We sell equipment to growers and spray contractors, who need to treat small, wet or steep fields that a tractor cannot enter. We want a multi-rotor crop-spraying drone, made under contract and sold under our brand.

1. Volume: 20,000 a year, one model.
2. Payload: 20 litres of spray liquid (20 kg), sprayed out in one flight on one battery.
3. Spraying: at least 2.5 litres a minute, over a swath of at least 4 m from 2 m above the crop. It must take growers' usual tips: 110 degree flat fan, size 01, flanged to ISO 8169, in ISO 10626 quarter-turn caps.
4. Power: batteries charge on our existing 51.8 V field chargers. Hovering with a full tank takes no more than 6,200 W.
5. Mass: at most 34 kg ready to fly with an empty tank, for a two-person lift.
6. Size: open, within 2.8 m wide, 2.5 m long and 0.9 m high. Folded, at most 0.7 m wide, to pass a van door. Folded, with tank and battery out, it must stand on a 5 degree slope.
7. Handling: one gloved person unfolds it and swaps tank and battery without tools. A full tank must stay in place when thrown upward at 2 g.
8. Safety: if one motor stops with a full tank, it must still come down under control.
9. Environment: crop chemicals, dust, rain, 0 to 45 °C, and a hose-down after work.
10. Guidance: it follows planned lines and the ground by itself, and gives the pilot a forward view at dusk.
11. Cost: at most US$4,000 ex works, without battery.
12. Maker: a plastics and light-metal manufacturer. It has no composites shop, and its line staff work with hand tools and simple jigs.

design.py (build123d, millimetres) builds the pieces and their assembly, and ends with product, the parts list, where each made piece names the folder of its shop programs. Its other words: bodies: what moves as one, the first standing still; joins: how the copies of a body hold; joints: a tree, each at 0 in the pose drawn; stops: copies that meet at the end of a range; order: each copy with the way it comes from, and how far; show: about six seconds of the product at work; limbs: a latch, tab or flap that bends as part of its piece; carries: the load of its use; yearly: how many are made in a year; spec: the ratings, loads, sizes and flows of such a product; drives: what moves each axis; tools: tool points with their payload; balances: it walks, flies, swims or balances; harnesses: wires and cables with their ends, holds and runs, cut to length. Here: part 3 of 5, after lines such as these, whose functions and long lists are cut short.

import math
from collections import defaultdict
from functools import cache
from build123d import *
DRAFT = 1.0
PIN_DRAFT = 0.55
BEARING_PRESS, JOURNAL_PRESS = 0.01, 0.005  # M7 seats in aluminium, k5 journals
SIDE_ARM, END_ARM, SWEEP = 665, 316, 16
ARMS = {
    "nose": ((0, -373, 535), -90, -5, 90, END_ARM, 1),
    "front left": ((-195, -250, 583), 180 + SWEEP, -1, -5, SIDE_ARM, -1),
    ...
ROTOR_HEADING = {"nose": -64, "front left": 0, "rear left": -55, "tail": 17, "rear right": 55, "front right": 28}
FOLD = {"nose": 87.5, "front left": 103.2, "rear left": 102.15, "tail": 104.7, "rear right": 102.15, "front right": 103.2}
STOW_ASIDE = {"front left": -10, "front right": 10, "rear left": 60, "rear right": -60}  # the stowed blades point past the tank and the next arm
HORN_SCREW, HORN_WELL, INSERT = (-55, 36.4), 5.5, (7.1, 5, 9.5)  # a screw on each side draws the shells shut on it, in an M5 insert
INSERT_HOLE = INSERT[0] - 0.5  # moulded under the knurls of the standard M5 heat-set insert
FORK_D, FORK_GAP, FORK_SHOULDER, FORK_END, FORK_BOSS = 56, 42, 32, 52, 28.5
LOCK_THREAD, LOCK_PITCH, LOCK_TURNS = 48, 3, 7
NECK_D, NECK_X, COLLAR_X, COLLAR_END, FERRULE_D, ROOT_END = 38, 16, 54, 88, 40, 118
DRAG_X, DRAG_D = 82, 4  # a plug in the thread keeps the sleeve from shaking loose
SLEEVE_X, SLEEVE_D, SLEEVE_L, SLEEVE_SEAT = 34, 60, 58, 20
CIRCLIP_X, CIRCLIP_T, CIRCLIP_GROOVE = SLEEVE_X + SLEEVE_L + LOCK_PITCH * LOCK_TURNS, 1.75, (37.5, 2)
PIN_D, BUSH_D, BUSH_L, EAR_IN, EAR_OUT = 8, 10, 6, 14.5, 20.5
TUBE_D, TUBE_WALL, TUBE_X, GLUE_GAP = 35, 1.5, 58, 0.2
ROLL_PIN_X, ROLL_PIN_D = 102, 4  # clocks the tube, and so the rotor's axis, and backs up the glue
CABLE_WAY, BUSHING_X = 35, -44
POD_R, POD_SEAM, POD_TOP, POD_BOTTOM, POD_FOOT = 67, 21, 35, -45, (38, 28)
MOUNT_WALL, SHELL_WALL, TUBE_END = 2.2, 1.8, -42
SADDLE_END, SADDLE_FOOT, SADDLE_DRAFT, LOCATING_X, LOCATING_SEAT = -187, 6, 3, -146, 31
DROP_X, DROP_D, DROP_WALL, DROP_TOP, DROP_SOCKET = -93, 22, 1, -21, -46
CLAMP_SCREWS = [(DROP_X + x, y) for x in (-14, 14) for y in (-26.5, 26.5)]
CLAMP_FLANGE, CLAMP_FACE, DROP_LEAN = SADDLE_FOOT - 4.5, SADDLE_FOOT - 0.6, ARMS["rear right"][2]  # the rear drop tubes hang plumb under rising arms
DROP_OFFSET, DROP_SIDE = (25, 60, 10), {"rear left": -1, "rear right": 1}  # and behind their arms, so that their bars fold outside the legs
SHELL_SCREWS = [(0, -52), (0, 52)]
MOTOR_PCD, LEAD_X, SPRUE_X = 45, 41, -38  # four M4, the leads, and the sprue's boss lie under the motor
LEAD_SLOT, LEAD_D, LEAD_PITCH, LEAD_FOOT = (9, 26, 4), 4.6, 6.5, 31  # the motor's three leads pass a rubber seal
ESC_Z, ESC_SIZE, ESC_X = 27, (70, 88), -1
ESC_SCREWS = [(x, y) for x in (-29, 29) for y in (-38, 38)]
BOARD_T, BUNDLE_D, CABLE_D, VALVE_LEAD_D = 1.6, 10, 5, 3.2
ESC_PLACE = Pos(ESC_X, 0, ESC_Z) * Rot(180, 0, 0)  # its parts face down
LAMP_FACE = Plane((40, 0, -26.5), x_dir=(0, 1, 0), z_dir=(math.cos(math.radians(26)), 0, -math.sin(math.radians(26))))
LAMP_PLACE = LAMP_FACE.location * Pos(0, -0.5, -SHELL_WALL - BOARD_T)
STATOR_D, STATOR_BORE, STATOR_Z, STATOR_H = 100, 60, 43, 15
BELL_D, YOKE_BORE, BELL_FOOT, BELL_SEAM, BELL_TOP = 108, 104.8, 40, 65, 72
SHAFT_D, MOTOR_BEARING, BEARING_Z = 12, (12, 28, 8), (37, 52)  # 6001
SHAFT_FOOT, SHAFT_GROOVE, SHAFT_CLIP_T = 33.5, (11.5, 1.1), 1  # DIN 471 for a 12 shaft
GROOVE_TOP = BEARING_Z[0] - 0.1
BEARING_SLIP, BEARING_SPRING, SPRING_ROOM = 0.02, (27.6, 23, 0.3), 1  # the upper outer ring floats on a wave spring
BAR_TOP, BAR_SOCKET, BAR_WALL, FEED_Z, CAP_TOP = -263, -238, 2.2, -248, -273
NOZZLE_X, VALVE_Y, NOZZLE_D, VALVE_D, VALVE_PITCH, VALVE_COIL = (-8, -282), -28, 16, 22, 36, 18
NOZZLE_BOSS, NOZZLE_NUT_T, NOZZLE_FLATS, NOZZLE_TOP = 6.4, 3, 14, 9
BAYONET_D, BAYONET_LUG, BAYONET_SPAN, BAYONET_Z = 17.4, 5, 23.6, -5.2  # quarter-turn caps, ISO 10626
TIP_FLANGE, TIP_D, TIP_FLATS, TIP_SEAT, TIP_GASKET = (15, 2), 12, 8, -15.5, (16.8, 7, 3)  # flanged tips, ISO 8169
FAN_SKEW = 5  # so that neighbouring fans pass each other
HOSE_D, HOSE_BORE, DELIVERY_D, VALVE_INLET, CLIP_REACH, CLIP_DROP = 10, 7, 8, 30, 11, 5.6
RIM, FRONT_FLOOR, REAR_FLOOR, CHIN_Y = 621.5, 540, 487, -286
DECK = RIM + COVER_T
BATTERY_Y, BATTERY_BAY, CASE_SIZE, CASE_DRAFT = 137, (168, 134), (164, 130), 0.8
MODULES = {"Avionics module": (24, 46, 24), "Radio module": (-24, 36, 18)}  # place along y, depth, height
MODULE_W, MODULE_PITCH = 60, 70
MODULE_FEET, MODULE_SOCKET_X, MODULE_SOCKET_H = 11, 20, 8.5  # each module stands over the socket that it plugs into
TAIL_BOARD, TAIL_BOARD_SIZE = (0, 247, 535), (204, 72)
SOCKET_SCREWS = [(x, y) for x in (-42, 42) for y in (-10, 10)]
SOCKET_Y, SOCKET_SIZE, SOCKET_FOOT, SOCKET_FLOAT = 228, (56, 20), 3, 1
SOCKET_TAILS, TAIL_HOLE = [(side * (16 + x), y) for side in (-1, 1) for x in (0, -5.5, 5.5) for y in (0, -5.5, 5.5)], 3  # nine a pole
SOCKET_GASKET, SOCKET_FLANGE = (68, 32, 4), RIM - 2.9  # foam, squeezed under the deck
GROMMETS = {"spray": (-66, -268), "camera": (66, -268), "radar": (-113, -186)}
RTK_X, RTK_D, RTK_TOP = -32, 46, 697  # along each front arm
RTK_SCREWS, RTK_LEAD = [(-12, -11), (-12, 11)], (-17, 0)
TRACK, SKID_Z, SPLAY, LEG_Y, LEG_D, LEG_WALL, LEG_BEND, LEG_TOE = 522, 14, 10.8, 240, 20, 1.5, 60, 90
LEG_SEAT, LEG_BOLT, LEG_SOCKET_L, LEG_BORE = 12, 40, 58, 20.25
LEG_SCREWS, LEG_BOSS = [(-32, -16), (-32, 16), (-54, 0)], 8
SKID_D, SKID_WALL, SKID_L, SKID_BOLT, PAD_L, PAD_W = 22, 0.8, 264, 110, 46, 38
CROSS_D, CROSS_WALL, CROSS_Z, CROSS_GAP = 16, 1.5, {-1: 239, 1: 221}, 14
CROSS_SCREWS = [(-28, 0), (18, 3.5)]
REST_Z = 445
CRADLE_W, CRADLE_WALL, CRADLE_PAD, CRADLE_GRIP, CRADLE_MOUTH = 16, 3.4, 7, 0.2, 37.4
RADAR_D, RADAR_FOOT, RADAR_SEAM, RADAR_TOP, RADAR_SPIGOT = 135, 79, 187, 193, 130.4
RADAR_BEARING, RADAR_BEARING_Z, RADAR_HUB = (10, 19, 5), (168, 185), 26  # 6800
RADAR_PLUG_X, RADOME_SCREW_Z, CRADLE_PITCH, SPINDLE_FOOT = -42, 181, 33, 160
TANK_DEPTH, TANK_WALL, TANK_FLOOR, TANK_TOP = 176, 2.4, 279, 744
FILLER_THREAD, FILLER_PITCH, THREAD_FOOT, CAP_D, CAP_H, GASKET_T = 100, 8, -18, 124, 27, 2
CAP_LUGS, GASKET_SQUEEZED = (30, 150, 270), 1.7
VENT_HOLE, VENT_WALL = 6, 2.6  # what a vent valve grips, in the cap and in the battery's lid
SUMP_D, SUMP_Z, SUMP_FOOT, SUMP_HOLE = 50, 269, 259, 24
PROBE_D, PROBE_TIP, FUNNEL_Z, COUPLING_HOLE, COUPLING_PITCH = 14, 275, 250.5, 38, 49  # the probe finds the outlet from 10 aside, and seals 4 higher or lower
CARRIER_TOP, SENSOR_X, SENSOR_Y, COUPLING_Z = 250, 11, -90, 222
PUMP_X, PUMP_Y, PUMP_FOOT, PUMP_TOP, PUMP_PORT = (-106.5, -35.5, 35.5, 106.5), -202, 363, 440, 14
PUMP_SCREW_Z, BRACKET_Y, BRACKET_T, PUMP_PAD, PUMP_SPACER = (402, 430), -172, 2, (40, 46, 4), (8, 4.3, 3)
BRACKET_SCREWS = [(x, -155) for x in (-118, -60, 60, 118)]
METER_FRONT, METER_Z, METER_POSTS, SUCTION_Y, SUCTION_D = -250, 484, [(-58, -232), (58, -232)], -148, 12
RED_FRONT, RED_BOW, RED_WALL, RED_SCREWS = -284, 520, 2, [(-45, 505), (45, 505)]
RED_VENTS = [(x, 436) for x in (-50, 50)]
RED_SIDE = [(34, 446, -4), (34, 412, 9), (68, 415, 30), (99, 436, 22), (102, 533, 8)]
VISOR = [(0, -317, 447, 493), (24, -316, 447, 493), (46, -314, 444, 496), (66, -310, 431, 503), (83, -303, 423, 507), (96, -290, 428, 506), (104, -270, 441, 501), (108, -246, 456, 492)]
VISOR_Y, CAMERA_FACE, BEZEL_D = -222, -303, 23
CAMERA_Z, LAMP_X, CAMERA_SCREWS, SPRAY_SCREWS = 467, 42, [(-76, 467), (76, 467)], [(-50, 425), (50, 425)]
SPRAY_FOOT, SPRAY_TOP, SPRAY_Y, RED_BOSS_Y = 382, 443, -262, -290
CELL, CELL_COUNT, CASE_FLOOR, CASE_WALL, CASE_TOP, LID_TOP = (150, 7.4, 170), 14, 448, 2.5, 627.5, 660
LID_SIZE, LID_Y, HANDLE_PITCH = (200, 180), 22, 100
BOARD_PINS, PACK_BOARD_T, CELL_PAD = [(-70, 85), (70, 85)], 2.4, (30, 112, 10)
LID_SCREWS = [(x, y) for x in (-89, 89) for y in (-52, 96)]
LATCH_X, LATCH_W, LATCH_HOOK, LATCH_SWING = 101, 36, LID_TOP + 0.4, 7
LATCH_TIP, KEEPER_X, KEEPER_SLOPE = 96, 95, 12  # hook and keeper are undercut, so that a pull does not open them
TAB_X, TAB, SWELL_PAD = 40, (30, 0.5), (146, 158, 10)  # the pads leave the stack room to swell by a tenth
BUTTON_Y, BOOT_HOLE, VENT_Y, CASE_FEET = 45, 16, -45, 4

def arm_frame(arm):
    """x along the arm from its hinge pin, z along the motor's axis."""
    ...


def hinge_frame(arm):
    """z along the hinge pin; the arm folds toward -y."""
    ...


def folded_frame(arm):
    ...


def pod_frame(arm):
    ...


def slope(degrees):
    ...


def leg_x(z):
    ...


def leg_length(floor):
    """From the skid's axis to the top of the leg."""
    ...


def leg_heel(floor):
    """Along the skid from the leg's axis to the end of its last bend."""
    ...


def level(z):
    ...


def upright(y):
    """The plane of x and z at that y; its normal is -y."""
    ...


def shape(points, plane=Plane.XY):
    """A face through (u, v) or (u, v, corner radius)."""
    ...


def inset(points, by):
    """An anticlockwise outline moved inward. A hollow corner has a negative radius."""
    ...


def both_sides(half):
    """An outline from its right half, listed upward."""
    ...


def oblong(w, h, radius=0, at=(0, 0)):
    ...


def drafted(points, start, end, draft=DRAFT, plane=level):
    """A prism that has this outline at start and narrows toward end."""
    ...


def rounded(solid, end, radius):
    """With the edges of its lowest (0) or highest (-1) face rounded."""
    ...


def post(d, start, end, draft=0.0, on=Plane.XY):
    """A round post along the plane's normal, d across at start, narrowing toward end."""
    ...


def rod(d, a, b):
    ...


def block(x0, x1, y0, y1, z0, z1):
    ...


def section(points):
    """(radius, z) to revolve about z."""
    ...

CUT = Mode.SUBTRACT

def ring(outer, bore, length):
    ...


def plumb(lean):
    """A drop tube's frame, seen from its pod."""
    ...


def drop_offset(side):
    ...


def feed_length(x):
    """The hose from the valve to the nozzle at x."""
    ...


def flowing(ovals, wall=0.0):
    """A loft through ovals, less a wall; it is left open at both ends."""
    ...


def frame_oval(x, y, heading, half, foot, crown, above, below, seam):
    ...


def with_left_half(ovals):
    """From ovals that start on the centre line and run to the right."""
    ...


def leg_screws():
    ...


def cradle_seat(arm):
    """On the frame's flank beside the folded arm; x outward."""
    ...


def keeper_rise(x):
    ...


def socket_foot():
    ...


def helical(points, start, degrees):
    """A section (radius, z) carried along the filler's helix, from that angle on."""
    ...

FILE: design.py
def cap_window(angle):
    """Over each of the cap's thread lugs, outside the gasket."""
    neck, flank = FILLER_THREAD / 2, THREAD_FOOT + FILLER_PITCH * angle / 360 - 3.5
    arc = Solid.revolve(section([(neck + 0.35, flank), (neck + 2.8, flank), (neck + 3.1, 7), (neck + 0.35 - (7 - flank) * slope(3), 7)]).rotate(Axis.Z, -20), 40, Axis.Z)
    return Rot(0, 0, angle + 10) * (arc & drafted(oblong(20, 19, 0, (neck, 0)), flank, 7, -3.2))


def make_filler_cap():
    neck = FILLER_THREAD / 2
    with BuildPart() as cap:
        revolve(section([(VENT_HOLE / 2, 0), (neck - 8.6, 0), (neck - 8.4, -3.5), (neck - 7, -3.5), (neck - 6, -2.4), (neck - 6, 0),  # the gasket is stretched onto this rim
                         (neck + 2.4, 0), (neck + 2.8, 3 - CAP_H), (CAP_D / 2 - 3, 3 - CAP_H), (CAP_D / 2 - 3.1, 5.5 - CAP_H),
                         (neck + 6, 5.5 - CAP_H), (neck + 5.6, VENT_WALL, 1.5), (VENT_HOLE / 2, VENT_WALL)]), Axis.Z)
        for angle in CAP_LUGS:
            add(cap_window(angle), mode=CUT)
            add(helical([(neck + 0.4, -1.42), (neck + 0.4, -4.5), (neck + 4, -5.6), (neck + 4, -3.22)], angle, 20))
        with PolarLocations(CAP_D / 2 - 3.7, 12):  # grips
            add(drafted(oblong(7.4, 4, 1), 3 - CAP_H, 1.5))
        with PolarLocations(30, 6):
            add(drafted(oblong(34, 2.2, 0.8), 2.4, 5.5, 4))
    return cap.part


def make_sump_cup():
    """Spin-welded over the tank's stub; the strainer screws into it."""
    bore = SUMP_D / 2
    with BuildPart() as cup:
        revolve(section([(SUMP_HOLE / 2, SUMP_Z), (bore, SUMP_Z), (bore + 0.1, TANK_FLOOR - 3), (bore + 3, TANK_FLOOR - 3), (bore + 2.6, SUMP_FOOT), (bore + 0.6, SUMP_FOOT), (bore + 0.3, SUMP_Z - 2.8),
                         (SUMP_HOLE / 2 + 3.2, SUMP_Z - 2.8), (SUMP_HOLE / 2 + 3, SUMP_FOOT), (SUMP_HOLE / 2, SUMP_FOOT)]), Axis.Z)
        with PolarLocations(bore + 2.8, 12):
            add(drafted(oblong(3, 3.6, 0.8), TANK_FLOOR - 3, SUMP_FOOT + 1))
    return cup.part


def make_cap_gasket():
    return ring(FILLER_THREAD - 0.5, FILLER_THREAD - 13.8, GASKET_T)


def make_sump_gasket():
    return ring(SUMP_HOLE + 8, SUMP_HOLE, GASKET_T)


# ---------------------------------------------------------------- pump bracket and red cover

def bracket_outline(top):
    """The pump bracket's web in x and z: one panel behind all four pumps."""
    foot = PUMP_FOOT + 21
    return both_sides([(PUMP_X[3] + 24, foot, 4), (PUMP_X[3] + 24, top, 0)])


def bracket_windows():
    gaps = [(a + b) / 2 for a, b in zip(PUMP_X, PUMP_X[1:])]
    return [oblong(22, 62, 4, (x, 422)) for x in gaps] + [oblong(30, 54, 6, (0, 502))] + [oblong(70, 50, 8, (x, 494)) for x in (-76, 76)]


def make_pump_bracket():
    back = BRACKET_Y + BRACKET_T
    with BuildPart() as bracket:
        extrude(shape([(BRACKET_Y, PUMP_FOOT), (back, PUMP_FOOT), (back, FRONT_FLOOR - BRACKET_T, BRACKET_T), (BRACKET_Y + 27, FRONT_FLOOR - BRACKET_T),
                       (BRACKET_Y + 27, FRONT_FLOOR), (BRACKET_Y, FRONT_FLOOR, 2 * BRACKET_T)], Plane.YZ), 150, both=True)
        extrude(shape(bracket_outline(FRONT_FLOOR + 1), upright(BRACKET_Y)), 40, both=True, mode=Mode.INTERSECT)
        for window in bracket_windows():
            extrude(shape(window, upright(BRACKET_Y)), 3, both=True, mode=CUT)
        with Locations(upright(BRACKET_Y)), Locations(*[(x, z) for x in PUMP_X for z in PUMP_SCREW_Z]):
            Cylinder(2.25, 6, mode=CUT)
        with Locations(*BRACKET_SCREWS):
            add(post(4.5, FRONT_FLOOR - 3, FRONT_FLOOR), mode=CUT)
    return bracket.part


def make_pump_pad():
    with BuildPart() as pad:
        with BuildSketch():
            RectangleRounded(*PUMP_PAD[:2], 4)
            with GridLocations(0, PUMP_SCREW_Z[1] - PUMP_SCREW_Z[0], 1, 2):
                Circle(PUMP_SPACER[0] / 2, mode=CUT)
        extrude(amount=PUMP_PAD[2])
    return pad.part


def red_bow(wall=0.0):
    """The cover's face is bowed in plan."""
    return Pos(0, RED_FRONT + RED_BOW) * post(2 * (RED_BOW - wall), 400, FRONT_FLOOR)


def red_body(wall=0.0):
    back = METER_FRONT + (1 if wall else 0)
    ovals = [frame_oval(x, VISOR_Y, 0, VISOR_Y - front, foot, crown, 0.55, 0.55, CAMERA_Z + 2) for x, front, foot, crown in VISOR]
    with BuildPart() as body:
        add(drafted(inset(both_sides(RED_SIDE), wall), back, RED_FRONT - 1, 3, upright) & red_bow(wall))
        fillet(body.faces().sort_by(Axis.Y)[0].edges(), 5.5 - wall)
        add(flowing(with_left_half(ovals), wall).split(upright(back)))
    return body.part


def red_skin(wall=0.0):
    """The red cover as a solid, less a wall. Each screw's well lies in a slot over the visor."""
    with BuildPart() as skin:
        add(red_body(wall))
        for at in RED_SCREWS:
            add(drafted(inset(oblong(28, 11, 5.2, at), -wall), RED_FRONT + 8 + wall, RED_FRONT - 10, -3, upright) & red_bow(-1), mode=CUT)
        with Locations(Plane.XZ), Locations(*RED_SCREWS):
            add(post(10 + 2 * wall, -RED_FRONT - 7, RED_WALL - wall - METER_FRONT, DRAFT), mode=CUT)
    return skin.part


def cable_notch(x):
    return Solid.extrude(shape([(x - 13, METER_FRONT + 1), (x - 11, RED_FRONT + 12, 6), (x + 11, RED_FRONT + 12, 6), (x + 13, METER_FRONT + 1)], level(526)), (0, 0, 8))


def make_red_cover():
    eyes, flesh = [(x, CAMERA_Z) for x in (-LAMP_X, 0, LAMP_X)], red_body(RED_WALL / 2)
    with BuildPart() as cover:
        add(red_skin())
        add([drafted(oblong(3.6, 13, 1.4, (side * x, 519.5)), RED_FRONT + 12, RED_FRONT - 1, 4, upright) & red_bow(-2.5) for side in (-1, 1) for x in range(52, 95, 8)])  # fins
        with Locations(Plane.XZ), Locations(*eyes):
            add(post(BEZEL_D, 5 - CAMERA_FACE, 15 - CAMERA_FACE, 3))
        add(red_skin(RED_WALL), mode=CUT)
        for spots, face in ((CAMERA_SCREWS, RED_BOSS_Y), (SPRAY_SCREWS, METER_FRONT)):
            add([Plane.XZ * Pos(at) * post(6, -face, 38 - face, -0.6) & flesh for at in spots])
            with Locations(Plane.XZ), Locations(*spots):
                add(post(2.4, -face, 11 - face, PIN_DRAFT), mode=CUT)
        with Locations(Plane.XZ):
            with Locations(*RED_SCREWS):
                add(post(4.5, -METER_FRONT - 1, 3 - METER_FRONT), mode=CUT)
            with Locations(*eyes):
                add(post(18, 2 - CAMERA_FACE, 16 - CAMERA_FACE, -PIN_DRAFT), mode=CUT)
        for at in RED_VENTS:
            add(drafted(oblong(15, 5, 2.3, at), RED_FRONT + 8, RED_FRONT - 1, -3, upright), mode=CUT)
        for x, _ in (GROMMETS["spray"], GROMMETS["camera"]):
            add(cable_notch(x), mode=CUT)
    return cover.part


# ---------------------------------------------------------------- battery, about the middle of its bay

CASE = oblong(*CASE_SIZE, 7)
LID = oblong(*LID_SIZE, 10, (0, LID_Y))


def make_battery_case():
    with BuildPart() as case:
        add(drafted(CASE, CASE_TOP, CASE_FLOOR, CASE_DRAFT))
        fillet(case.edges().group_by(Axis.Z)[0], 3.2)
        with GridLocations(46, 0, 4, 1):  # runners keep the floor off the ground
            add(drafted(oblong(2.4, 112, 1), CASE_FLOOR, CASE_FLOOR - CASE_FEET, 3))
        add(post(5.4, CASE_FLOOR, CASE_FLOOR - CASE_FEET, 3))  # the sprue's boss is the middle foot
        add(drafted(LID, CASE_TOP, DECK))
        fillet(case.faces().filter_by(Plane.XY).sort_by(Axis.Z)[-2].inner_wires()[0].edges(), 1.3)
        add(rounded(drafted(inset(CASE, CASE_WALL), CASE_TOP, CASE_FLOOR + CASE_WALL, CASE_DRAFT), 0, 1.3), mode=CUT)
        with Locations(*LID_SCREWS):
            add(post(7.6, CASE_TOP, CASE_TOP + 12, DRAFT))
            add(post(2.9, CASE_TOP + 12, CASE_TOP, PIN_DRAFT), mode=CUT)
        with Locations(*BOARD_PINS):
            add(post(4, CASE_TOP, CASE_TOP + 5, DRAFT))
        add(drafted(inset(oblong(*SOCKET_SIZE, 3, (0, SOCKET_Y - BATTERY_Y)), -1.4), DECK, CASE_TOP, 12), mode=CUT)
    return case.part


def make_cell_pad():
    """Squeezed by 30 % between the pouches and the board."""
    with BuildPart() as pad:
        with BuildSketch():
            RectangleRounded(*CELL_PAD[:2], 5)
        extrude(amount=CELL_PAD[2])
    return pad.part


def make_swell_pad():
    with BuildPart() as pad:
        with BuildSketch():
            RectangleRounded(*SWELL_PAD[:2], 5)
        extrude(amount=SWELL_PAD[2])
    return pad.part


def make_socket_gasket():
    with BuildPart() as gasket:
        with BuildSketch():
            RectangleRounded(*SOCKET_GASKET[:2], 6)
            RectangleRounded(*SOCKET_SIZE, 3, mode=CUT)
        extrude(amount=SOCKET_GASKET[2])
    return gasket.part


def lid_wells(wall):
    return [Pos(at) * post(8.6 + 2 * wall, LID_TOP + 1, CASE_TOP + 12 + CASE_WALL - wall, DRAFT) for at in LID_SCREWS]


def lid_skin(wall=0.0):
    return rounded(drafted(inset(LID, wall), CASE_TOP - (1 if wall else 0), LID_TOP - wall, 0.8), -1, 1) - lid_wells(wall)


def make_battery_lid():
    with BuildPart() as lid:
        add(lid_skin())
        with BuildPart(mode=CUT) as hollow:
            add(drafted(inset(LID, CASE_WALL), CASE_TOP - 1, LID_TOP - CASE_WALL, 0.8))
            for way in (-1, 1):  # ribs carry the handle, and hold the board down against the plug's push
                for rib in (oblong(LID_SIZE[0], 2, 0, (0, 2 * CELL[1] * way)), oblong(2, 43, 0.6, (45 * way, 91))):
                    add(drafted(rib, LID_TOP - 2, CASE_TOP - 1, 0.6), mode=CUT)
            fillet(hollow.edges().filter_by_position(Axis.Z, CASE_TOP, LID_TOP), CASE_WALL / 2)
            add(lid_wells(CASE_WALL), mode=CUT)
            add(drafted(inset(LID, CASE_WALL), CASE_TOP - 1, CASE_TOP + PACK_BOARD_T, 0.8))
        with Locations(*LID_SCREWS):
            add(post(3.8, CASE_TOP + 12, CASE_TOP + 15), mode=CUT)
        with GridLocations(HANDLE_PITCH, 0, 2, 1):
            add(post(5.5, LID_TOP - 3, LID_TOP), mode=CUT)
        with Locations((0, BUTTON_Y)):
            add(post(BOOT_HOLE, LID_TOP - 3, LID_TOP), mode=CUT)
        with Locations((0, VENT_Y)):
            add(post(VENT_HOLE, LID_TOP - 3, LID_TOP), mode=CUT)
        edge = LID_SIZE[0] / 2 - 0.5
        keeper = shape([(KEEPER_X, LID_TOP), (KEEPER_X, LID_TOP - 1), (edge, LID_TOP - 1), (edge, LID_TOP + keeper_rise(edge))], upright(0))
        extrude(keeper, LATCH_W / 2 + 2, both=True)
    return lid.part


def make_radar_spindle():
    journal, top = (RADAR_BEARING[0] + JOURNAL_PRESS) / 2, RADAR_BEARING_Z[1] + RADAR_BEARING[2]
    with BuildPart() as spindle:
        revolve(section([(3, SPINDLE_FOOT), (journal - 0.4, SPINDLE_FOOT), (journal, SPINDLE_FOOT + 0.4), (journal, top), (5.9, top), (5.9, top + 2), (3, top + 2)]), Axis.Z)
    return spindle.part


# ---------------------------------------------------------------- bought units

def turned(points):
    with BuildPart() as piece:
        revolve(section(points), Axis.Z)
    return piece.part


def disc(d, height):
    return turned([(0, 0), (d / 2, 0), (d / 2, height), (0, height)])


def barb(a, b):
    """A hose tail from a to its tip at b, which stretches the hose by 8 %, and by 16 % at its barb."""
    tail, length = Plane(a, z_dir=Vector(b) - Vector(a)), math.dist(a, b)
    return post(1.08 * HOSE_BORE, 0, length - 3, on=tail) + post(1.16 * HOSE_BORE, length - 3, length, 16, tail)


def make_screw(name):
    """A screw of the standard and size that its name gives."""
    standard, size = name.split()
    d, length = (float(v) for v in size.lstrip("M").split("x"))
    head, high, key = {"ISO4762": {3: (5.5, 3, 2.5), 4: (7, 4, 3), 5: (8.5, 5, 4)}, "ISO7380": {3: (5.7, 1.65, 2), 4: (7.6, 2.2, 2.5), 5: (9.5, 2.75, 3)},
                       "TAPPING": {2.9: (5.5, 2.4, 0), 3.5: (6.6, 2.9, 0)}}[standard][d]
    crown = {"ISO4762": (0.45, 0.9), "ISO7380": (0.27, 0.25), "TAPPING": (0.34, 0.55)}[standard]
    tip = (0.38 * d, 0.12 * d) if key else (0.1 * d, 0.8 * d)
    with BuildPart() as screw:
        revolve(section([(0, -length), (tip[0], -length), (d / 2, tip[1] - length), (d / 2, 0), (head / 2, 0), (head / 2, crown[1] * high), (crown[0] * head, high), (0, high)]), Axis.Z)
        with BuildSketch(level(high)):
            if key:
                RegularPolygon(key / 2, 6, major_radius=False)
            else:
                Rectangle(d, d / 4)
                Rectangle(d / 4, d)
        extrude(amount=-0.55 * high, mode=CUT)
    return screw.part


def make_nut(name):
    d, flats, high, collar = {"ISO10511 M3": (3, 5.5, 2.4, 4), "ISO10511 M4": (4, 7, 3.2, 5), "ISO10511 M5": (5, 8, 4.7, 6), "ISO10511 M6": (6, 10, 5.2, 7),
                              "ISO4035 M6": (6, 10, 3.2, 0), "ISO4035 M8": (8, 13, 4, 0), "bulkhead M16": (NOZZLE_D, 19, NOZZLE_NUT_T, 0)}[name]
    with BuildPart() as nut:
        with BuildSketch():
            RegularPolygon(flats / 2, 6, major_radius=False)
        extrude(amount=high)
        if collar:
            add(post(0.94 * flats, high, collar, 15))
        Cylinder(d / 2, 20, mode=CUT)
    return nut.part


def make_roll_pin():
    with BuildPart() as pin:
        add(ring(ROLL_PIN_D + 0.04, ROLL_PIN_D - 1.6, FERRULE_D))
        add(block(0, ROLL_PIN_D, -0.15, 0.15, 0, FERRULE_D), mode=CUT)
    return pin.part


def make_threaded_insert():
    # drawn without the crests of its knurls, which melt into the wall of the moulded hole
    outer, (_, bore, length) = INSERT_HOLE, INSERT
    return turned([(bore / 2, 0), (bore / 2, -length), (outer / 2 - 0.4, -length), (outer / 2 - 0.04, 1 - length), (outer / 2 + 0.04, 0)])


def make_wave_spring():
    """Drawn 0.1 into the housing and the bearing."""
    outer, bore, thick = BEARING_SPRING
    wave = [(x * outer / 2, z) for x, z in zip((-1, -0.7, 0, 0.7, 1), (SPRING_ROOM + 0.1 - thick, -0.1) * 3)]
    with BuildPart() as spring:
        extrude(section(wave + [(x, z + thick) for x, z in reversed(wave)]), outer, both=True)
        Cylinder(outer / 2 - 0.01, 4, mode=Mode.INTERSECT)
        Cylinder(bore / 2, 4, mode=CUT)
    return spring.part


def make_circlip():
    bore = CIRCLIP_GROOVE[0] / 2
    with BuildPart() as clip:
        with BuildSketch():
            Circle(bore + 4)
            with PolarLocations(bore + 4.2, 7):  # lugs
                RectangleRounded(6, 9, 1.5)
            Circle(bore, mode=CUT)
            with Locations((bore, 0)):
                Rectangle(20, 2, mode=CUT)
        extrude(amount=CIRCLIP_T)
    return clip.part


def make_shaft_circlip():
    bore = SHAFT_GROOVE[0] / 2
    with BuildPart() as clip:
        with BuildSketch():
            Circle(bore + 1.8)
            with Locations((bore + 1, 0)):  # lugs
                RectangleRounded(3.4, 7, 1.5)
                Rectangle(8, 0.8, mode=CUT)
            Circle(bore, mode=CUT)
        extrude(amount=SHAFT_CLIP_T)
    return clip.part


def make_ear_clamp():
    with BuildPart() as clamp:
        with BuildSketch():
            Circle(HOSE_D / 2 + 0.4)
            with Locations((0, HOSE_D / 2 + 1)):
                RectangleRounded(4.5, 3, 1)
            Circle(HOSE_D / 2 - 0.1, mode=CUT)
        extrude(amount=5)
    return clamp.part


def make_inner_ring(size):
    return ring(size[0] + 0.32 * (size[1] - size[0]), size[0], size[2])


def make_outer_ring(size):
    return ring(size[1], size[0] + 0.32 * (size[1] - size[0]) + 0.6, size[2])


def make_stator():
    with BuildPart() as stator:
        with BuildSketch(level(STATOR_Z)):
            Circle(STATOR_D / 2)
            Circle(STATOR_BORE / 2, mode=CUT)
            with PolarLocations(STATOR_D / 2 - 7, 36, 5):
                Rectangle(16, 1.6, mode=CUT)
        extrude(amount=STATOR_H)
        with Locations((0, 0, STATOR_Z + STATOR_H / 2)), PolarLocations(LEAD_X + 0.5, 36):  # coils
            Box(12, 5.6, STATOR_H + 7)
        with Locations((LEAD_X, 0)), GridLocations(0, LEAD_PITCH, 1, 3):  # the leads, as far as their seal
            add(post(LEAD_D, LEAD_FOOT, STATOR_Z - 2))
    return stator.part


def make_magnet_ring():
    with BuildPart() as rotor:
        with Locations((0, 0, BELL_FOOT)):
            add(ring(BELL_D, YOKE_BORE, BELL_SEAM - BELL_FOOT))
        with Locations((0, 0, STATOR_Z + STATOR_H / 2)), PolarLocations(STATOR_D / 2 + 1.6, 42):
            Box(2.4, 6, STATOR_H)
    return rotor.part


def make_grommet(hole, wall, bore, lip=2):
    outer = hole / 2 + lip
    return turned([(bore / 2, -lip), (outer, -lip), (outer, 0), (hole / 2, 0), (hole / 2, wall), (hole / 2 + 0.7, wall), (hole / 2 - 0.5, wall + lip), (bore / 2, wall + lip)])


def make_rod_antenna():
    return turned([(0, -102), (3.6, -102, 3), (4, -6), (6, -4), (6, 0), (3, 0), (3, 7), (0, 7)])


def make_nozzle_body():
    cap, barrel, flange = CAP_TOP - BAR_TOP, BAYONET_D / 2, -NOZZLE_BOSS
    end = cap + TIP_SEAT + TIP_FLANGE[1] + 0.85 * TIP_GASKET[2]
    with BuildPart() as body:
        revolve(section([(0, end), (barrel - 1.5, end), (barrel, end + 1.5), (barrel, flange - 2.5), (10.5, flange - 2.5), (10.5, flange), (0, flange)]), Axis.Z)
        add(post(NOZZLE_D, flange, NOZZLE_TOP) & block(-NOZZLE_FLATS / 2, NOZZLE_FLATS / 2, -9, 9, flange, NOZZLE_TOP))
        add(rod(BAYONET_LUG, (0, -BAYONET_SPAN, cap + BAYONET_Z), (0, BAYONET_SPAN, cap + BAYONET_Z)) & post(BAYONET_SPAN, 0, end))
        add(post(6, end, NOZZLE_TOP), mode=CUT)
    return body.part


def make_nozzle_elbow():
    inlet, foot = FEED_Z - BAR_TOP, NOZZLE_NUT_T + 0.5
    with BuildPart() as elbow:
        revolve(section([(NOZZLE_D / 2, foot), (10.5, foot), (10.5, NOZZLE_TOP + 0.5), (7, NOZZLE_TOP + 2.5), (7, inlet + 6.5, 3), (0, inlet + 6.5), (0, NOZZLE_TOP), (NOZZLE_D / 2, NOZZLE_TOP)]), Axis.Z)
        add(rod(10.6, (0, 0, inlet), (12.5, 0, inlet)))
        add(barb((0, 0, inlet), (27, 0, inlet)))
        add(rod(4, (0, 0, inlet), (27, 0, inlet)), mode=CUT)
        add(post(6, NOZZLE_TOP, inlet + 3), mode=CUT)
    return elbow.part


def make_spray_tip():
    rim, top = TIP_FLANGE[0] / 2, TIP_FLANGE[1]
    with BuildPart() as tip:
        revolve(section([(0.35, -7), (TIP_D / 2, -7, 2), (TIP_D / 2, 0), (rim, 0), (rim, top), (2, top), (2, -4), (0.35, -5.5)]), Axis.Z)
        with GridLocations(0, TIP_FLATS + 4, 1, 2):
            add(block(-rim, rim, -2, 2, -7, 0), mode=CUT)
        extrude(shape([(0, -5.6), (1, -7.1), (-1, -7.1)], Plane.YZ), 5, both=True, mode=CUT)
    return tip.part


def feed_heading(x):
    return math.degrees(math.atan2(-VALVE_Y, x - DROP_X))


def make_solenoid_valve():
    outlet = FEED_Z - BAR_TOP
    with BuildPart() as valve:
        revolve(section([(0, -VALVE_COIL), (VALVE_D / 2, -VALVE_COIL, 2), (VALVE_D / 2, outlet + 8, 2), (6, outlet + 8), (6, VALVE_INLET), (0, VALVE_INLET)]), Axis.Z)
        extrude(shape(oblong(VALVE_PITCH + 9, 12, 5)), 5)
        for x in NOZZLE_X:
            with Locations(Rot(0, 0, feed_heading(x))):
                add(rod(11, (0, 0, outlet), (12.5, 0, outlet)))
                add(barb((0, 0, outlet), (27, 0, outlet)))
                add(rod(4, (2, 0, outlet), (27, 0, outlet)), mode=CUT)
        add(post(DELIVERY_D, outlet - 3, VALVE_INLET), mode=CUT)  # push-in socket
        with GridLocations(VALVE_PITCH, 0, 2, 1):
            add(post(3, 0, 5), mode=CUT)
    return valve.part


def make_pump():
    """Motor below, drive space, screwed head above; z = 0 is the floor's."""
    back = BRACKET_Y - PUMP_SPACER[2] - PUMP_Y
    with BuildPart() as pump:
        revolve(section([(0, PUMP_FOOT - 12), (4.5, PUMP_FOOT - 12), (5.5, PUMP_FOOT), (26.5, PUMP_FOOT, 2), (26.5, 392), (0, 392)]), Axis.Z)
        extrude(shape(oblong(54, 2 * back, 7), level(392)), PUMP_TOP - 392)
        extrude(shape(oblong(46, 42, 8, (0, 416)), upright(-back)), 7)
        with Locations(upright(-back - 7)), Locations((0, 416)), GridLocations(34, 30, 2, 2):
            add(post(5.5, 0, 1.5))
        with Locations((0, -PUMP_PORT)):
            add(barb((0, 0, PUMP_TOP), (0, 0, PUMP_TOP + 14)))
            add(post(4.5, PUMP_TOP - 8, PUMP_TOP + 14), mode=CUT)
        with Locations((0, PUMP_PORT)):
            add(post(14, PUMP_TOP, PUMP_TOP + 8))
            add(post(DELIVERY_D, PUMP_TOP - 8, PUMP_TOP + 8), mode=CUT)  # push-in socket
        revolve(section([(0, 366), (3.03, 366), (3.03, 369), (17, 369), (17, 392), (3.03, 392), (3.03, 408), (14, 408), (14, 424), (0, 424)]), Axis.Z, mode=CUT)
        add(rod(2, (0, 0, 410), (28, 0, 410)), mode=CUT)  # weep hole of the drive space
        for z in PUMP_SCREW_Z:
            add(rod(4, (0, back, z), (0, back - 8.5, z)), mode=CUT)
    return pump.part


def make_pump_rotor():
    with BuildPart() as rotor:
        add(post(6, 366.1, 412))
        add(post(33, 370, 391.9))
        with Locations((1.5, 0)):  # the eccentric with its ball bearing
            add(post(22, 412, 419))
    return rotor.part


def make_flow_meter():
    outlet_y = PUMP_Y - PUMP_PORT
    with BuildPart() as meter:
        extrude(shape(oblong(228, 44, 6, (0, METER_FRONT + 22)), level(METER_Z)), 32)
        extrude(shape(oblong(22, 74, 10, (0, SUCTION_Y - 26)), level(METER_Z + 6)), 22)
        with Locations((0, SUCTION_Y)):
            add(post(16, METER_Z + 6, METER_Z - 4))
            add(post(7.5, METER_Z + 18, METER_Z - 4), mode=CUT)  # a push-in socket, drawn with the hose's end in it
        with Locations(*[(x, outlet_y) for x in PUMP_X]):
            add(barb((0, 0, METER_Z), (0, 0, METER_Z - 14)))
            add(post(4.5, METER_Z + 18, METER_Z - 14), mode=CUT)
        with Locations(*METER_POSTS):
            add(post(14, METER_Z + 32, FRONT_FLOOR))
            add(post(4, FRONT_FLOOR, FRONT_FLOOR - 11), mode=CUT)
        for x, z in RED_SCREWS:
            add(rod(4, (x, METER_FRONT, z), (x, METER_FRONT + 11, z)), mode=CUT)
    return meter.part


def make_camera():
    with BuildPart() as camera:
        extrude(shape(oblong(162, 14, 5, (0, CAMERA_Z)), upright(RED_BOSS_Y)), -2.5)
        extrude(shape(oblong(112, 26, 5, (0, CAMERA_Z)), upright(CAMERA_FACE)), -24)
        with Locations(Plane.XZ):
            with Locations((0, CAMERA_Z)):
                add(post(17.4, -CAMERA_FACE, 17 - CAMERA_FACE))
                add(post(13, 17 - CAMERA_FACE, 15 - CAMERA_FACE, 40), mode=CUT)
            with Locations(*CAMERA_SCREWS):
                add(post(3.2, -RED_BOSS_Y, -RED_BOSS_Y - 3), mode=CUT)
    return camera.part


def make_spray_module():
    with BuildPart() as module:
        extrude(shape(oblong(64, 46, 5, (0, SPRAY_Y)), level(SPRAY_FOOT)), SPRAY_TOP - SPRAY_FOOT)
        extrude(shape(oblong(112, 12, 5, (0, SPRAY_SCREWS[0][1])), upright(METER_FRONT)), -2.5)
        with Locations(Plane.XZ), Locations(*SPRAY_SCREWS):
            add(post(3.2, -METER_FRONT, -METER_FRONT - 3), mode=CUT)
        with Locations((0, SPRAY_Y - 24, SPRAY_FOOT + 30)), GridLocations(8, 0, 7, 1):  # fins
            Box(2.5, 6, 48)
    return module.part


def make_module(name):
    _, depth, height = MODULES[name]
    with BuildPart() as module:
        extrude(shape(oblong(MODULE_W, depth, 4), level(MODULE_FEET)), height)
        chamfer(module.edges().group_by(Axis.Z)[-1], 1.5)
        extrude(shape(oblong(MODULE_PITCH + 8, 10, 4), level(MODULE_FEET)), 2)
        extrude(shape(oblong(5, 18, 0, (MODULE_SOCKET_X, 0)), level(MODULE_FEET)), MODULE_SOCKET_H + 0.1 - MODULE_FEET)  # its header, without the pins
        with GridLocations(MODULE_PITCH, 0, 2, 1):
            add(post(7.6, 0, MODULE_FEET))
            add(post(3.8, 0, MODULE_FEET + 2), mode=CUT)
    return module.part


def make_rtk_antenna():
    """The base's holes suit either side of the aircraft."""
    with BuildPart() as antenna:
        revolve(section([(0, 0), (23, 0), (22.5, 9, 3), (18, 19, 12), (12, RTK_TOP - DECK, 4), (0, RTK_TOP - DECK)]), Axis.Z)
        with Locations(*RTK_SCREWS):
            add(post(3, 0, 7.5), mode=CUT)
    return antenna.part


def make_battery_socket():
    floor = TAIL_BOARD[2] + BOARD_T
    top = CASE_TOP + 4 - floor
    with BuildPart() as socket:
        extrude(shape(oblong(*SOCKET_SIZE, 3)), top)
        chamfer(socket.edges().group_by(Axis.Z)[-1], 1.5)
        extrude(shape(socket_foot()), SOCKET_FOOT)
        extrude(shape(oblong(*SOCKET_GASKET[:2], 6), level(SOCKET_FLANGE - floor)), -3)
        with Locations(*SOCKET_SCREWS):
            add(post(3.8, 0, SOCKET_FOOT), mode=CUT)
        with Locations(*SOCKET_TAILS):
            add(post(TAIL_HOLE - 0.2, 0, -BOARD_T))
        with GridLocations(8, 0, 6, 1):  # contact blades, with pointed ends
            add(block(-1, 1, -6, 6, top, top + 9))
            add(drafted(oblong(2, 12), top + 9, top + 12, 13))
    return socket.part


def make_cell():
    with BuildPart() as cell:
        extrude(shape(oblong(*CELL[:2], 3)), CELL[2])
        for x in (-TAB_X, TAB_X):  # the tabs stand through the board, and are soldered on top
            extrude(shape(oblong(*TAB, 0, (x, 0))), CASE_TOP + PACK_BOARD_T + 2 - CASE_FLOOR - CASE_WALL)
    return cell.part


def make_battery_board():
    socket_y, top = SOCKET_Y - BATTERY_Y, CASE_TOP + PACK_BOARD_T
    with BuildPart() as board:
        extrude(shape(oblong(166, 166, 6, (0, LID_Y)), level(CASE_TOP)), PACK_BOARD_T)
        with Locations(*BOARD_PINS):
            add(post(4.3, CASE_TOP, top), mode=CUT)
        with Locations((0, 0, top)), GridLocations(2 * TAB_X, CELL[1], 2, CELL_COUNT):
            Box(TAB[0] + 1, TAB[1] + 0.2, 2 * PACK_BOARD_T, mode=CUT)
        add(block(-16, 16, 22, 72, CASE_TOP, CASE_TOP + 12))
        add(block(-70, 70, 58, 68, CASE_TOP, CASE_TOP + 12))
        add(block(-34, 34, socket_y - 14, socket_y + 14, CASE_TOP, CASE_TOP + 22))
        with Locations((0, BUTTON_Y)):
            add(post(12, CASE_TOP + 12, LID_TOP + 0.5))
        extrude(shape(inset(oblong(*SOCKET_SIZE, 3, (0, socket_y)), -SOCKET_FLOAT), level(CASE_TOP)), 4.5, mode=CUT)
        with Locations((0, socket_y)), GridLocations(8, 0, 6, 1):  # floating contacts behind funnels
            add(block(-1, 1, -6 - SOCKET_FLOAT, 6 + SOCKET_FLOAT, CASE_TOP, CASE_TOP + 17), mode=CUT)
            add(drafted(oblong(5, 17), CASE_TOP + 4.5, CASE_TOP + 8, 25), mode=CUT)
    return board.part


def make_button_boot():
    hole, under = BOOT_HOLE / 2 + 0.2, -CASE_WALL
    return turned([(6.2, under - 1.5), (hole + 2, under - 1.5), (hole + 2, under), (hole, under), (hole, 0), (hole + 0.6, 0), (hole - 1.5, 2.5), (0, 2.5), (0, 1), (6.2, 1)])

def make_bow_handle():
    half = HANDLE_PITCH / 2
    with BuildPart() as handle:
        with BuildLine():
            FilletPolyline((-half, 0, 0), (-half, 0, 36), (half, 0, 36), (half, 0, 0), radius=16)
        with BuildSketch(Plane((-half, 0, 0))):
            RectangleRounded(10, 18, 4)
        sweep()
        with GridLocations(HANDLE_PITCH, 0, 2, 1):
            add(post(5, 0, 12), mode=CUT)
    return handle.part


def make_outlet_valve():
    """Strainer above the thread; below it a funnel leads to the seal, behind which the probe lifts the valve."""
    seat, bore, seal = SUMP_FOOT - GASKET_SQUEEZED, SUMP_HOLE / 2, PROBE_D / 2 + 0.05
    with BuildPart() as valve:
        revolve(section([(14.5, FUNNEL_Z), (16, FUNNEL_Z), (16, seat), (bore, seat), (bore, SUMP_Z - 1), (10.5, SUMP_Z), (10.5, 322), (0, 322), (0, 320), (9, 320),
                         (9, SUMP_FOOT + 6), (seal, SUMP_FOOT + 5), (seal, SUMP_FOOT + 1)]), Axis.Z)
        with Locations((0, 0, 295)), PolarLocations(10, 6):
            Box(4, 5, 46, mode=CUT)
    return valve.part


def make_tank_coupling():
    under = CARRIER_TOP - 2.8
    with BuildPart() as coupling:
        revolve(section([(0, COUPLING_Z - 10), (11, COUPLING_Z - 10, 3), (11, under - 6), (PROBE_D / 2, under - 6), (PROBE_D / 2, PROBE_TIP - 7), (4.5, PROBE_TIP),
                         (4, PROBE_TIP), (4.5, COUPLING_Z - 5), (0, COUPLING_Z - 5)]), Axis.Z)
        extrude(shape(oblong(24, COUPLING_PITCH + 10, 8), level(under - 5)), -4)
        add(post(8.6, under - 10, under), mode=CUT)
        with GridLocations(0, COUPLING_PITCH, 1, 2):
            add(post(8, under - 5, under))
            add(post(3, under - 6, under), mode=CUT)
        add(rod(16, (0, -6, COUPLING_Z), (0, -24, COUPLING_Z)))
        add(rod(8, (0, 0, COUPLING_Z), (0, -24, COUPLING_Z)), mode=CUT)  # a push-in socket, drawn with the hose's end in it
    return coupling.part


def make_hose_clip():
    """A P-clip under the rail: the screw's hole at the origin, the hose along y."""
    with BuildPart() as clip:
        add(block(-5, CLIP_REACH, -6, 6, -1.5, 0))
        add(rod(DELIVERY_D + 3, (CLIP_REACH, -6, -CLIP_DROP), (CLIP_REACH, 6, -CLIP_DROP)))
        add(rod(DELIVERY_D, (CLIP_REACH, -6, -CLIP_DROP), (CLIP_REACH, 6, -CLIP_DROP)), mode=CUT)
        add(post(3.8, 0, -2), mode=CUT)
    return clip.part


def make_radar_stator():
    """With its ring-shaped driver board and the gland for its lead."""
    low, hub = RADAR_BEARING_Z[0], RADAR_HUB / 2
    with BuildPart() as stator:
        revolve(section([(hub, low + 1), (23, low + 1), (23, low + 9), (17, low + 9), (17, low + 10.5), (50, low + 10.5), (50, low + 12),
                         (hub + 2.6, low + 12), (hub + 2.6, low + 8), (hub, low + 8)]), Axis.Z)
        with Locations((RADAR_PLUG_X, 0)):
            add(post(10, low + 12, RADAR_TOP + 2))
    return stator.part


def make_radar_rotor():
    low, bore = RADAR_BEARING_Z[0], RADAR_BEARING[0] / 2 + 0.02
    with BuildPart() as rotor:
        revolve(section([(bore, SPINDLE_FOOT), (26, SPINDLE_FOOT), (26, low + 9), (23.4, low + 9), (23.4, low - 2), (6.3, low - 2), (6.3, low), (bore, low)]), Axis.Z)
        with GridLocations(0, 36, 1, 2):
            add(post(3, SPINDLE_FOOT, low), mode=CUT)
    return rotor.part


def make_radar_antenna():
    with BuildPart() as antenna:
        extrude(shape(oblong(104, 18, 3), level(SPINDLE_FOOT)), -66)
        extrude(shape(oblong(14, 46, 4), level(SPINDLE_FOOT)), -2.5)
        with GridLocations(0, 36, 1, 2):
            add(post(3.4, SPINDLE_FOOT, SPINDLE_FOOT - 3), mode=CUT)
        with Locations((0, -9, SPINDLE_FOOT - 36)), GridLocations(12, 0, 8, 1):  # patch columns
            Box(5, 1, 48)
    return antenna.part


# ---------------------------------------------------------------- where each copy sits, and the order of assembly

PLACES, BODIES = defaultdict(list), {"frame": []}
JOINS, JOINTS, STOPS, DRIVES, ORDER = [], [], [], [], []
HOME, FLIP = Location(), Rot(180, 0, 0)
TO_X, FROM_X, TO_Y, FROM_Y = Rot(0, 90, 0), Rot(0, -90, 0), Rot(-90, 0, 0), Rot(90, 0, 0)  # where a piece's z then points
UP, DOWN, OUT, IN, AFT, FORE = (0, 0, 1), (0, 0, -1), (1, 0, 0), (-1, 0, 0), (0, 1, 0), (0, -1, 0)
SCREWS = {"Cap screw": "ISO4762", "Button screw": "ISO7380", "Tapping screw": "TAPPING"}
NUTS = {"Locknut": "ISO10511", "Thin nut": "ISO4035"}


def standard(name):
    kind, size = name.rsplit(" ", 1)
    return f"{(SCREWS | NUTS)[kind]} {size}"


def point(frame, *xyz):
    return [round(v, 3) for v in (frame * Pos(*xyz)).position]


def way(frame, vector):
    return [round(v, 6) for v in (frame * Pos(vector)).position - frame.position]


def fit(piece, at=HOME, body="frame"):
    """Places one more copy of a piece, and gives the copy's name."""
    PLACES[piece].append(at)
    name = f"{piece}-{len(PLACES[piece])}"
    BODIES.setdefault(body, []).append(name)
    return name


def last(piece):
    return f"{piece}-{len(PLACES[piece])}"


class Bench:
    """The steps of one sub-assembly; places and ways are given in its own frame."""

    def __init__(self, name=None, frame=HOME, body="frame"):
        self.name, self.frame, self.body, self.steps = name, frame, body, [] if name else ORDER

    def step(self, names, side, travel, **words):
        if "path" in words:
            words["path"] = [way(self.frame, move) for move in words["path"]]
        self.steps.append({"put": names, **({"from": way(self.frame, side), "travel": travel} if side else {}), **words})

    def put(self, piece, at=HOME, side=None, travel=40, join=None, body=None, **words):
        name = fit(piece, self.frame * at, body or self.body)
        self.step([name], side, travel, **words)
        if join:
            JOINS.append([name, *join])
        return name

    def take(self, other, side=None, travel=60, **words):
        self.steps.append({"group": other.name, "steps": other.steps})
        self.step(["@" + other.name], side, travel, **words)

    def screw(self, piece, *places, well=0):
        """Screws or nuts that all point the same way."""
        length = float(piece.split("x")[-1]) if "screw" in piece else 10
        self.step([fit(piece, self.frame * at, self.body) for at in places], way(places[0], UP), length + well + 4)

    def bolt(self, piece, at, grip):
        """A screw and its locknut, through work that is centred on that place."""
        self.screw(piece, at * Pos(0, 0, grip / 2))
        self.screw("Locknut " + piece.split()[-1].split("x")[0], at * Pos(0, 0, -grip / 2) * FLIP)

    def pot(self, resin, board):
        self.put(resin, join=(board, "glue"), in_place="poured")

    def bearing(self, kind, z, side, seat, turning, travel=25):
        rings = [fit(f"{kind} bearing {ring_name} ring", self.frame * Pos(0, 0, z), body) for ring_name, body in (("outer", self.body), ("inner", turning))]
        self.step(rings, side, travel)
        if seat:
            JOINS.append([rings[0], seat, "press"])
        return rings[1]


def joint(name, kind, on, moves, frame, axis=UP, **words):
    JOINTS.append({"name": name, "type": kind, "on": on, "moves": moves, "at": point(frame), "axis": way(frame, axis), **words})


def across(d, depth, draft=DRAFT):
    """A drafted post's diameter at that depth from its root."""
    return d - 2 * depth * slope(draft)


def leg_frame(side, end):
    """z up the leg from the skid's axis, x outward."""
    return Pos(side * TRACK / 2, end * LEG_Y, SKID_Z) * Rot(0, 0, 90 - 90 * side) * Rot(0, -SPLAY, 0)


def build_landing_gear(line):
    for side, hand in ((-1, "left"), (1, "right")):
        gear = Bench(f"{hand} skid")
        gear.put("Skid", leg_frame(side, 0) * Rot(0, 0, 90))
        sockets = []
        for end, floor, piece in ((-1, FRONT_FLOOR, "Front leg"), (1, REAR_FLOOR, "Rear leg")):
            frame, toe = leg_frame(side, end), Rot(0, 0, 90 + 90 * side * end)
            sockets.append(frame * Pos(0, 0, leg_length(floor) + LEG_SEAT))
            line.put("Leg socket", sockets[-1], DOWN)
            line.screw("Cap screw M5x16", *[Pos(x, y, z - LEG_BOSS) * FLIP for x, y, z in leg_screws() if x * side > 0 and y * end > 0])
            one = Bench(f"{hand} {piece.lower()}", frame)
            tube, heel = one.put(piece, toe), leg_heel(floor)
            one.put("Skid pad", Rot(0, SPLAY, 0) * toe * Pos(0, heel + 1, 0) * TO_Y, way(toe, AFT), round(LEG_Y - LEG_TOE - heel) + 10, (tube, "press"))
            if end < 0:
                rest = Pos(0, 0, leg_length(REST_Z) + LEG_SEAT)
                one.put("Arm rest", rest, UP, 140)
                one.bolt("Cap screw M3x35", rest * Pos(0, 0, -9) * TO_Y, across(LEG_D + 7, 6))
            gear.take(one, (0, end, 0))
            gear.bolt("Button screw M4x30", leg_frame(side, end * SKID_BOLT / LEG_Y) * TO_X, SKID_D)
        line.take(gear, way(leg_frame(side, 0), DOWN), 70)
        for socket, end in zip(sockets, (-1, 1)):
            line.bolt("Cap screw M5x35", socket * Pos(0, 0, -LEG_BOLT) * Rot(-90 * side * end, 0, 0), across(29, LEG_BOLT - 0.6, 1.2))
    for end, piece in ((-1, "Front cross tube"), (1, "Rear cross tube")):
        corners = [Pos(side * leg_x(CROSS_Z[end]), end * LEG_Y, CROSS_Z[end]) * Rot(0, 0, 90 - 90 * side) for side in (-1, 1)]
        for at, half in zip(corners, ("Cross clamp", "Cross clamp mate")):
            line.put(half, at, AFT, 30)
        line.put(piece, Pos(0, end * LEG_Y, CROSS_Z[end]), FORE)
        for at, half in zip(corners, ("Cross clamp mate", "Cross clamp")):
            line.put(half, at, FORE, 30)
            head = FROM_Y if at.position.X > 0 else TO_Y
            line.bolt("Button screw M4x30", at * Pos(CROSS_SCREWS[0][0], 0, CROSS_SCREWS[0][1]) * head, CROSS_D + 7)
            line.bolt("Button screw M4x16", at * Pos(CROSS_SCREWS[1][0], 0, CROSS_SCREWS[1][1]) * head, 9)


def build_motor(arm):
    pod, rotor = pod_frame(arm), f"{arm} rotor"
    motor, bell = Bench(f"{arm} motor", pod, f"{arm} arm"), Bench(f"{arm} bell", pod * Rot(0, 0, ROTOR_HEADING[arm] - ARMS[arm][1]), rotor)
    base = motor.put("Motor base")
    rings = [motor.bearing("Motor", BEARING_Z[0], DOWN, base, rotor)]
    motor.put("Bearing spacer", Pos(0, 0, BEARING_Z[0] + MOTOR_BEARING[2]), UP, 25, body=rotor)
    motor.put("Bearing spring", Pos(0, 0, BEARING_Z[1] - SPRING_ROOM), UP, 20)
    rings.append(motor.bearing("Motor", BEARING_Z[1], UP, None, rotor))
    stator = motor.put("Stator", HOME, UP, 30, (base, "glue"))
    hub = bell.put("Motor bell")
    shaft = bell.put("Motor shaft", HOME, UP, 45, (hub, "press"))
    magnets = bell.put("Magnet ring", HOME, DOWN, 35, (hub, "glue"))
    JOINS.extend([inner, shaft, "press"] for inner in rings)
    motor.take(bell, UP)
    motor.body = rotor
    motor.put("Shaft circlip", Pos(0, 0, GROOVE_TOP - SHAFT_CLIP_T), DOWN, 8, (shaft, "snap"))
    joint(rotor, "hinge", f"{arm} arm", rotor, pod * Pos(0, 0, STATOR_Z))
    DRIVES.append({"joint": rotor, "by": [stator, magnets], "rated": 3.4, "peak": 6, "speed": 3250 * 6})
    return motor


def bar_frame(arm):
    return pod_frame(arm) * (plumb(DROP_LEAN) * drop_offset(DROP_SIDE[arm]) if arm in DROP_SIDE else HOME)


def build_spray_bar(arm):
    bar = Bench(f"{arm} spray bar", bar_frame(arm), f"{arm} arm")
    bar.put("Nozzle bar")
    valve_at = Pos(DROP_X, VALVE_Y, BAR_TOP)
    feed = Bench(f"{arm} valve and nozzles", bar.frame, bar.body)
    valve = feed.put("Solenoid valve", valve_at)
    for x, piece in zip(NOZZLE_X, ("Short feed hose", "Long feed hose")):
        heading = Rot(0, 0, feed_heading(x))
        hose = feed.put(piece, valve_at * heading * Pos(13, 0, FEED_Z - BAR_TOP) * TO_X, way(heading, OUT), 20, (valve, "press"))
        for along in (4, feed_length(x) - 9):
            feed.put("Ear clamp", valve_at * heading * Pos(13 + along, 0, FEED_Z - BAR_TOP) * TO_X, way(heading, OUT), feed_length(x), (hose, "clamp"))
        feed.put("Nozzle elbow", Pos(x, 0, BAR_TOP) * heading * Rot(0, 0, 180), way(heading, OUT), 20, (hose, "press"))
    bodies = [bar.put("Nozzle body", Pos(x, 0, BAR_TOP) * Rot(0, 0, FAN_SKEW), DOWN, 35) for x in NOZZLE_X]
    bar.screw("Nozzle nut", *[Pos(x, 0, BAR_TOP) for x in NOZZLE_X])
    bar.take(feed, UP)
    bar.screw("Cap screw M3x8", *[valve_at * Pos(x, 0, -3.5) * FLIP for x in (-VALVE_PITCH / 2, VALVE_PITCH / 2)])
    for x, which, body in zip(NOZZLE_X, ("outer", "inner"), bodies):
        cap = Bench(f"{arm} {which} tip", bar.frame * Pos(x, 0, CAP_TOP) * Rot(0, 0, FAN_SKEW), bar.body)
        JOINS.append([cap.put("Nozzle cap"), body, "snap"])
        cap.put("Spray tip", Pos(0, 0, TIP_SEAT), UP, 30)
        cap.put("Tip gasket", Pos(0, 0, TIP_SEAT + TIP_FLANGE[1]), UP, 20)
        bar.take(cap, DOWN, 20, turn={"at": point(cap.frame), "axis": way(cap.frame, UP), "angle": 90})
    bar.put("Drop tube", Pos(DROP_X, 0), UP)
    bar.bolt("Cap screw M3x35", Pos(DROP_X, 0, BAR_SOCKET - 10) * FROM_X, across(DROP_D + 6.5, 12))
    return bar


def build_arm(line, arm):
    hinge, pod, body, side_arm = hinge_frame(arm), pod_frame(arm), f"{arm} arm", ARMS[arm][4] == SIDE_ARM
    whole = Bench(body, hinge, body)
    root = whole.put("Arm root")
    for turn in (HOME, FLIP):
        whole.put("Hinge bush", turn * Pos(0, 0, EAR_IN + 0.3), way(turn, UP), 12, (root, "press"))
        washer = whole.put("Friction washer", turn * Pos(0, 0, EAR_OUT - 0.25), way(turn, UP), 8)
    whole.put("Drag plug", Pos(DRAG_X, 0, LOCK_THREAD / 2 - DRAG_D), UP, 10, (root, "press"))
    whole.body = "frame"
    fork = whole.put("Fork", HOME, AFT, 70)
    whole.put("Hinge pin", Pos(0, 0, FORK_BOSS), UP, 70)
    whole.screw("Locknut M6", Pos(0, 0, -FORK_BOSS) * FLIP)
    whole.body = body
    sleeve = whole.put("Lock sleeve", Pos(SLEEVE_X, 0) * TO_X, OUT, 90, body=f"{arm} sleeve")
    circlip = whole.put("Circlip", Pos(CIRCLIP_X, 0) * TO_X, OUT, 12, (root, "snap"))
    whole.frame = arm_frame(arm)
    tube = whole.put(f"Side arm tube {arm}" if side_arm else "End arm tube", HOME, OUT, 70, (root, "glue"))
    roll = Rot(ARMS[arm][3], 0, 0)
    whole.put("Roll pin", roll * Pos(ROLL_PIN_X, -FERRULE_D / 2) * TO_Y, way(roll, AFT), 45, (root, "press"))
    if side_arm:
        whole.put("Arm guard", Pos(ROOT_END, 0) * TO_X, OUT, 520, (tube, "press"))
    first, behind = stowed(arm), arm.replace("front", "rear")
    if behind != arm:  # the rear arms fold first
        first |= stowed(behind) | {f"{behind} fold": FOLD[behind]}
    joint(f"{arm} fold", "hinge", "frame", body, hinge, DOWN, range=[0, FOLD[arm]], holds_by=[washer, fork], after=first)
    joint(f"{arm} lock", "screw", body, f"{arm} sleeve", hinge * Pos(COLLAR_X + 16, 0), OUT, pitch=LOCK_PITCH, range=[0, 360 * LOCK_TURNS])

    whole.put("Cable bushing", Pos(BUSHING_X, 0) * FROM_X, IN, 40, (fork, "press"), body="frame")
    whole.frame = pod
    whole.put("Tube bushing", Pos(TUBE_END - 16, 0) * TO_X, OUT, 25, (tube, "press"))
    mount = Bench(f"{arm} pod", pod, body)
    JOINS.append([mount.put("Motor mount"), tube, "clamp"])
    mount.put("Lead seal", Pos(LEAD_X, 0), UP, 10, (last("Motor mount"), "press"))
    mount.take(build_motor(arm), UP, 20)
    mount.screw("Button screw M4x10", *[at * Pos(0, 0, POD_TOP - MOUNT_WALL) * FLIP for at in PolarLocations(MOTOR_PCD / 2, 4, 45)])
    mount.put("Thermal pad", Pos(0, 0, ESC_Z), DOWN, 25, (last("Motor mount"), "glue"))
    controller = Bench(f"{arm} controller", pod * ESC_PLACE, body)
    controller.pot("Controller potting", controller.put("Speed controller"))
    mount.take(controller, DOWN, 25)
    mount.screw("Cap screw M3x8", *[ESC_PLACE * Pos(x, y, BOARD_T) for x, y in ESC_SCREWS])
    whole.take(mount, UP, 30)
    clamp = {"rear left": "Left drop bracket", "rear right": "Right drop bracket"}.get(arm, "Drop clamp" if side_arm else "Arm clamp")
    whole.put(clamp, plumb(DROP_LEAN) if arm in DROP_SIDE else HOME, DOWN, 40, (tube, "clamp"))
    whole.screw("Cap screw M4x12", *[Pos(x, y, CLAMP_FLANGE) * FLIP for x, y in CLAMP_SCREWS])
    whole.bolt("Cap screw M4x55", Pos(LOCATING_X, 0, (LOCATING_SEAT - TUBE_D / 2) / 2), LOCATING_SEAT + TUBE_D / 2)
    if side_arm:
        whole.frame = bar_frame(arm)
        whole.take(build_spray_bar(arm), DOWN, 40)
        whole.bolt("Cap screw M3x35", Pos(DROP_X, 0, DROP_SOCKET + 10) * FROM_X, across(DROP_D + 7, 20))

    STOPS.extend([{"joint": f"{arm} fold", "at": 0, "between": [root, fork]}, {"joint": f"{arm} lock", "at": 0, "between": [sleeve, fork]}])
    STOPS.append({"joint": f"{arm} lock", "at": 360 * LOCK_TURNS, "between": [sleeve, circlip]})
    folded = {"nose": ["Pod shell-1", "Buffer-1"], "tail": [root, fork], "rear left": [tube, "Arm rest-1"], "rear right": [tube, "Arm rest-2"],
              "front left": [last("Arm guard"), "Front arm cradle-1"], "front right": [last("Arm guard"), "Front arm cradle-2"]}
    STOPS.append({"joint": f"{arm} fold", "at": FOLD[arm], "between": folded[arm]})
    line.take(whole, way(pod, UP), 120)  # onto its peg; a jig carries the pod until the upper shell is screwed down on the shank


def fit_cradles(bench, end):
    for arm in (f"{end} left", f"{end} right"):
        along = Plane(cradle_seat(arm).inverse() * folded_frame(arm)).x_dir
        seat = cradle_seat(arm) * Rot(90 + math.degrees(math.atan(along.Z / along.Y)), 0, 0)
        bench.put(f"{end} arm cradle".capitalize(), seat, way(seat, OUT), 20)
        bench.screw("Button screw M4x20", seat * Pos(CRADLE_WALL, 0) * TO_X, well=50)
        bench.screw("Locknut M4", seat * Pos(-CRADLE_PAD, 0) * FROM_X)


def stowed(arm):
    """What is set before an arm folds: the sleeve backed off, both blades swung inward, along the arm or aside from it."""
    inward = ARMS[arm][1] + 90 + STOW_ASIDE.get(arm, 0) - ROTOR_HEADING[arm]
    return {f"{arm} lock": 360 * LOCK_TURNS, f"{arm} rotor": inward, f"{arm} blade 1": 88, f"{arm} blade 2": -88}


def close_pod(line, arm):
    antenna = arm.startswith("front")
    shell = Bench(f"{arm} shell", pod_frame(arm), f"{arm} arm")
    cup = shell.put("Antenna pod shell" if antenna else "Pod shell")
    shell.put("Front lamp lens" if ARMS[arm][0][1] < 0 else "Rear lamp lens", LAMP_FACE.location, LAMP_FACE.z_dir, 20, (cup, "glue"))
    shell.put("Lamp board", LAMP_PLACE, join=(cup, "glue"), path=[LAMP_FACE.z_dir * -10, (0, 0, 70)])
    if antenna:
        shell.put("Rod antenna", Pos(0, 0, POD_BOTTOM), DOWN, 15)
        shell.screw("Thin nut M6", Pos(0, 0, POD_BOTTOM + SHELL_WALL))
    on_arm = Bench(None, shell.frame, shell.body)
    on_arm.take(shell, DOWN, 70)
    on_arm.screw("Cap screw M3x8", *[Pos(x, y, POD_SEAM - SHELL_WALL) * FLIP for x, y in SHELL_SCREWS], well=60)
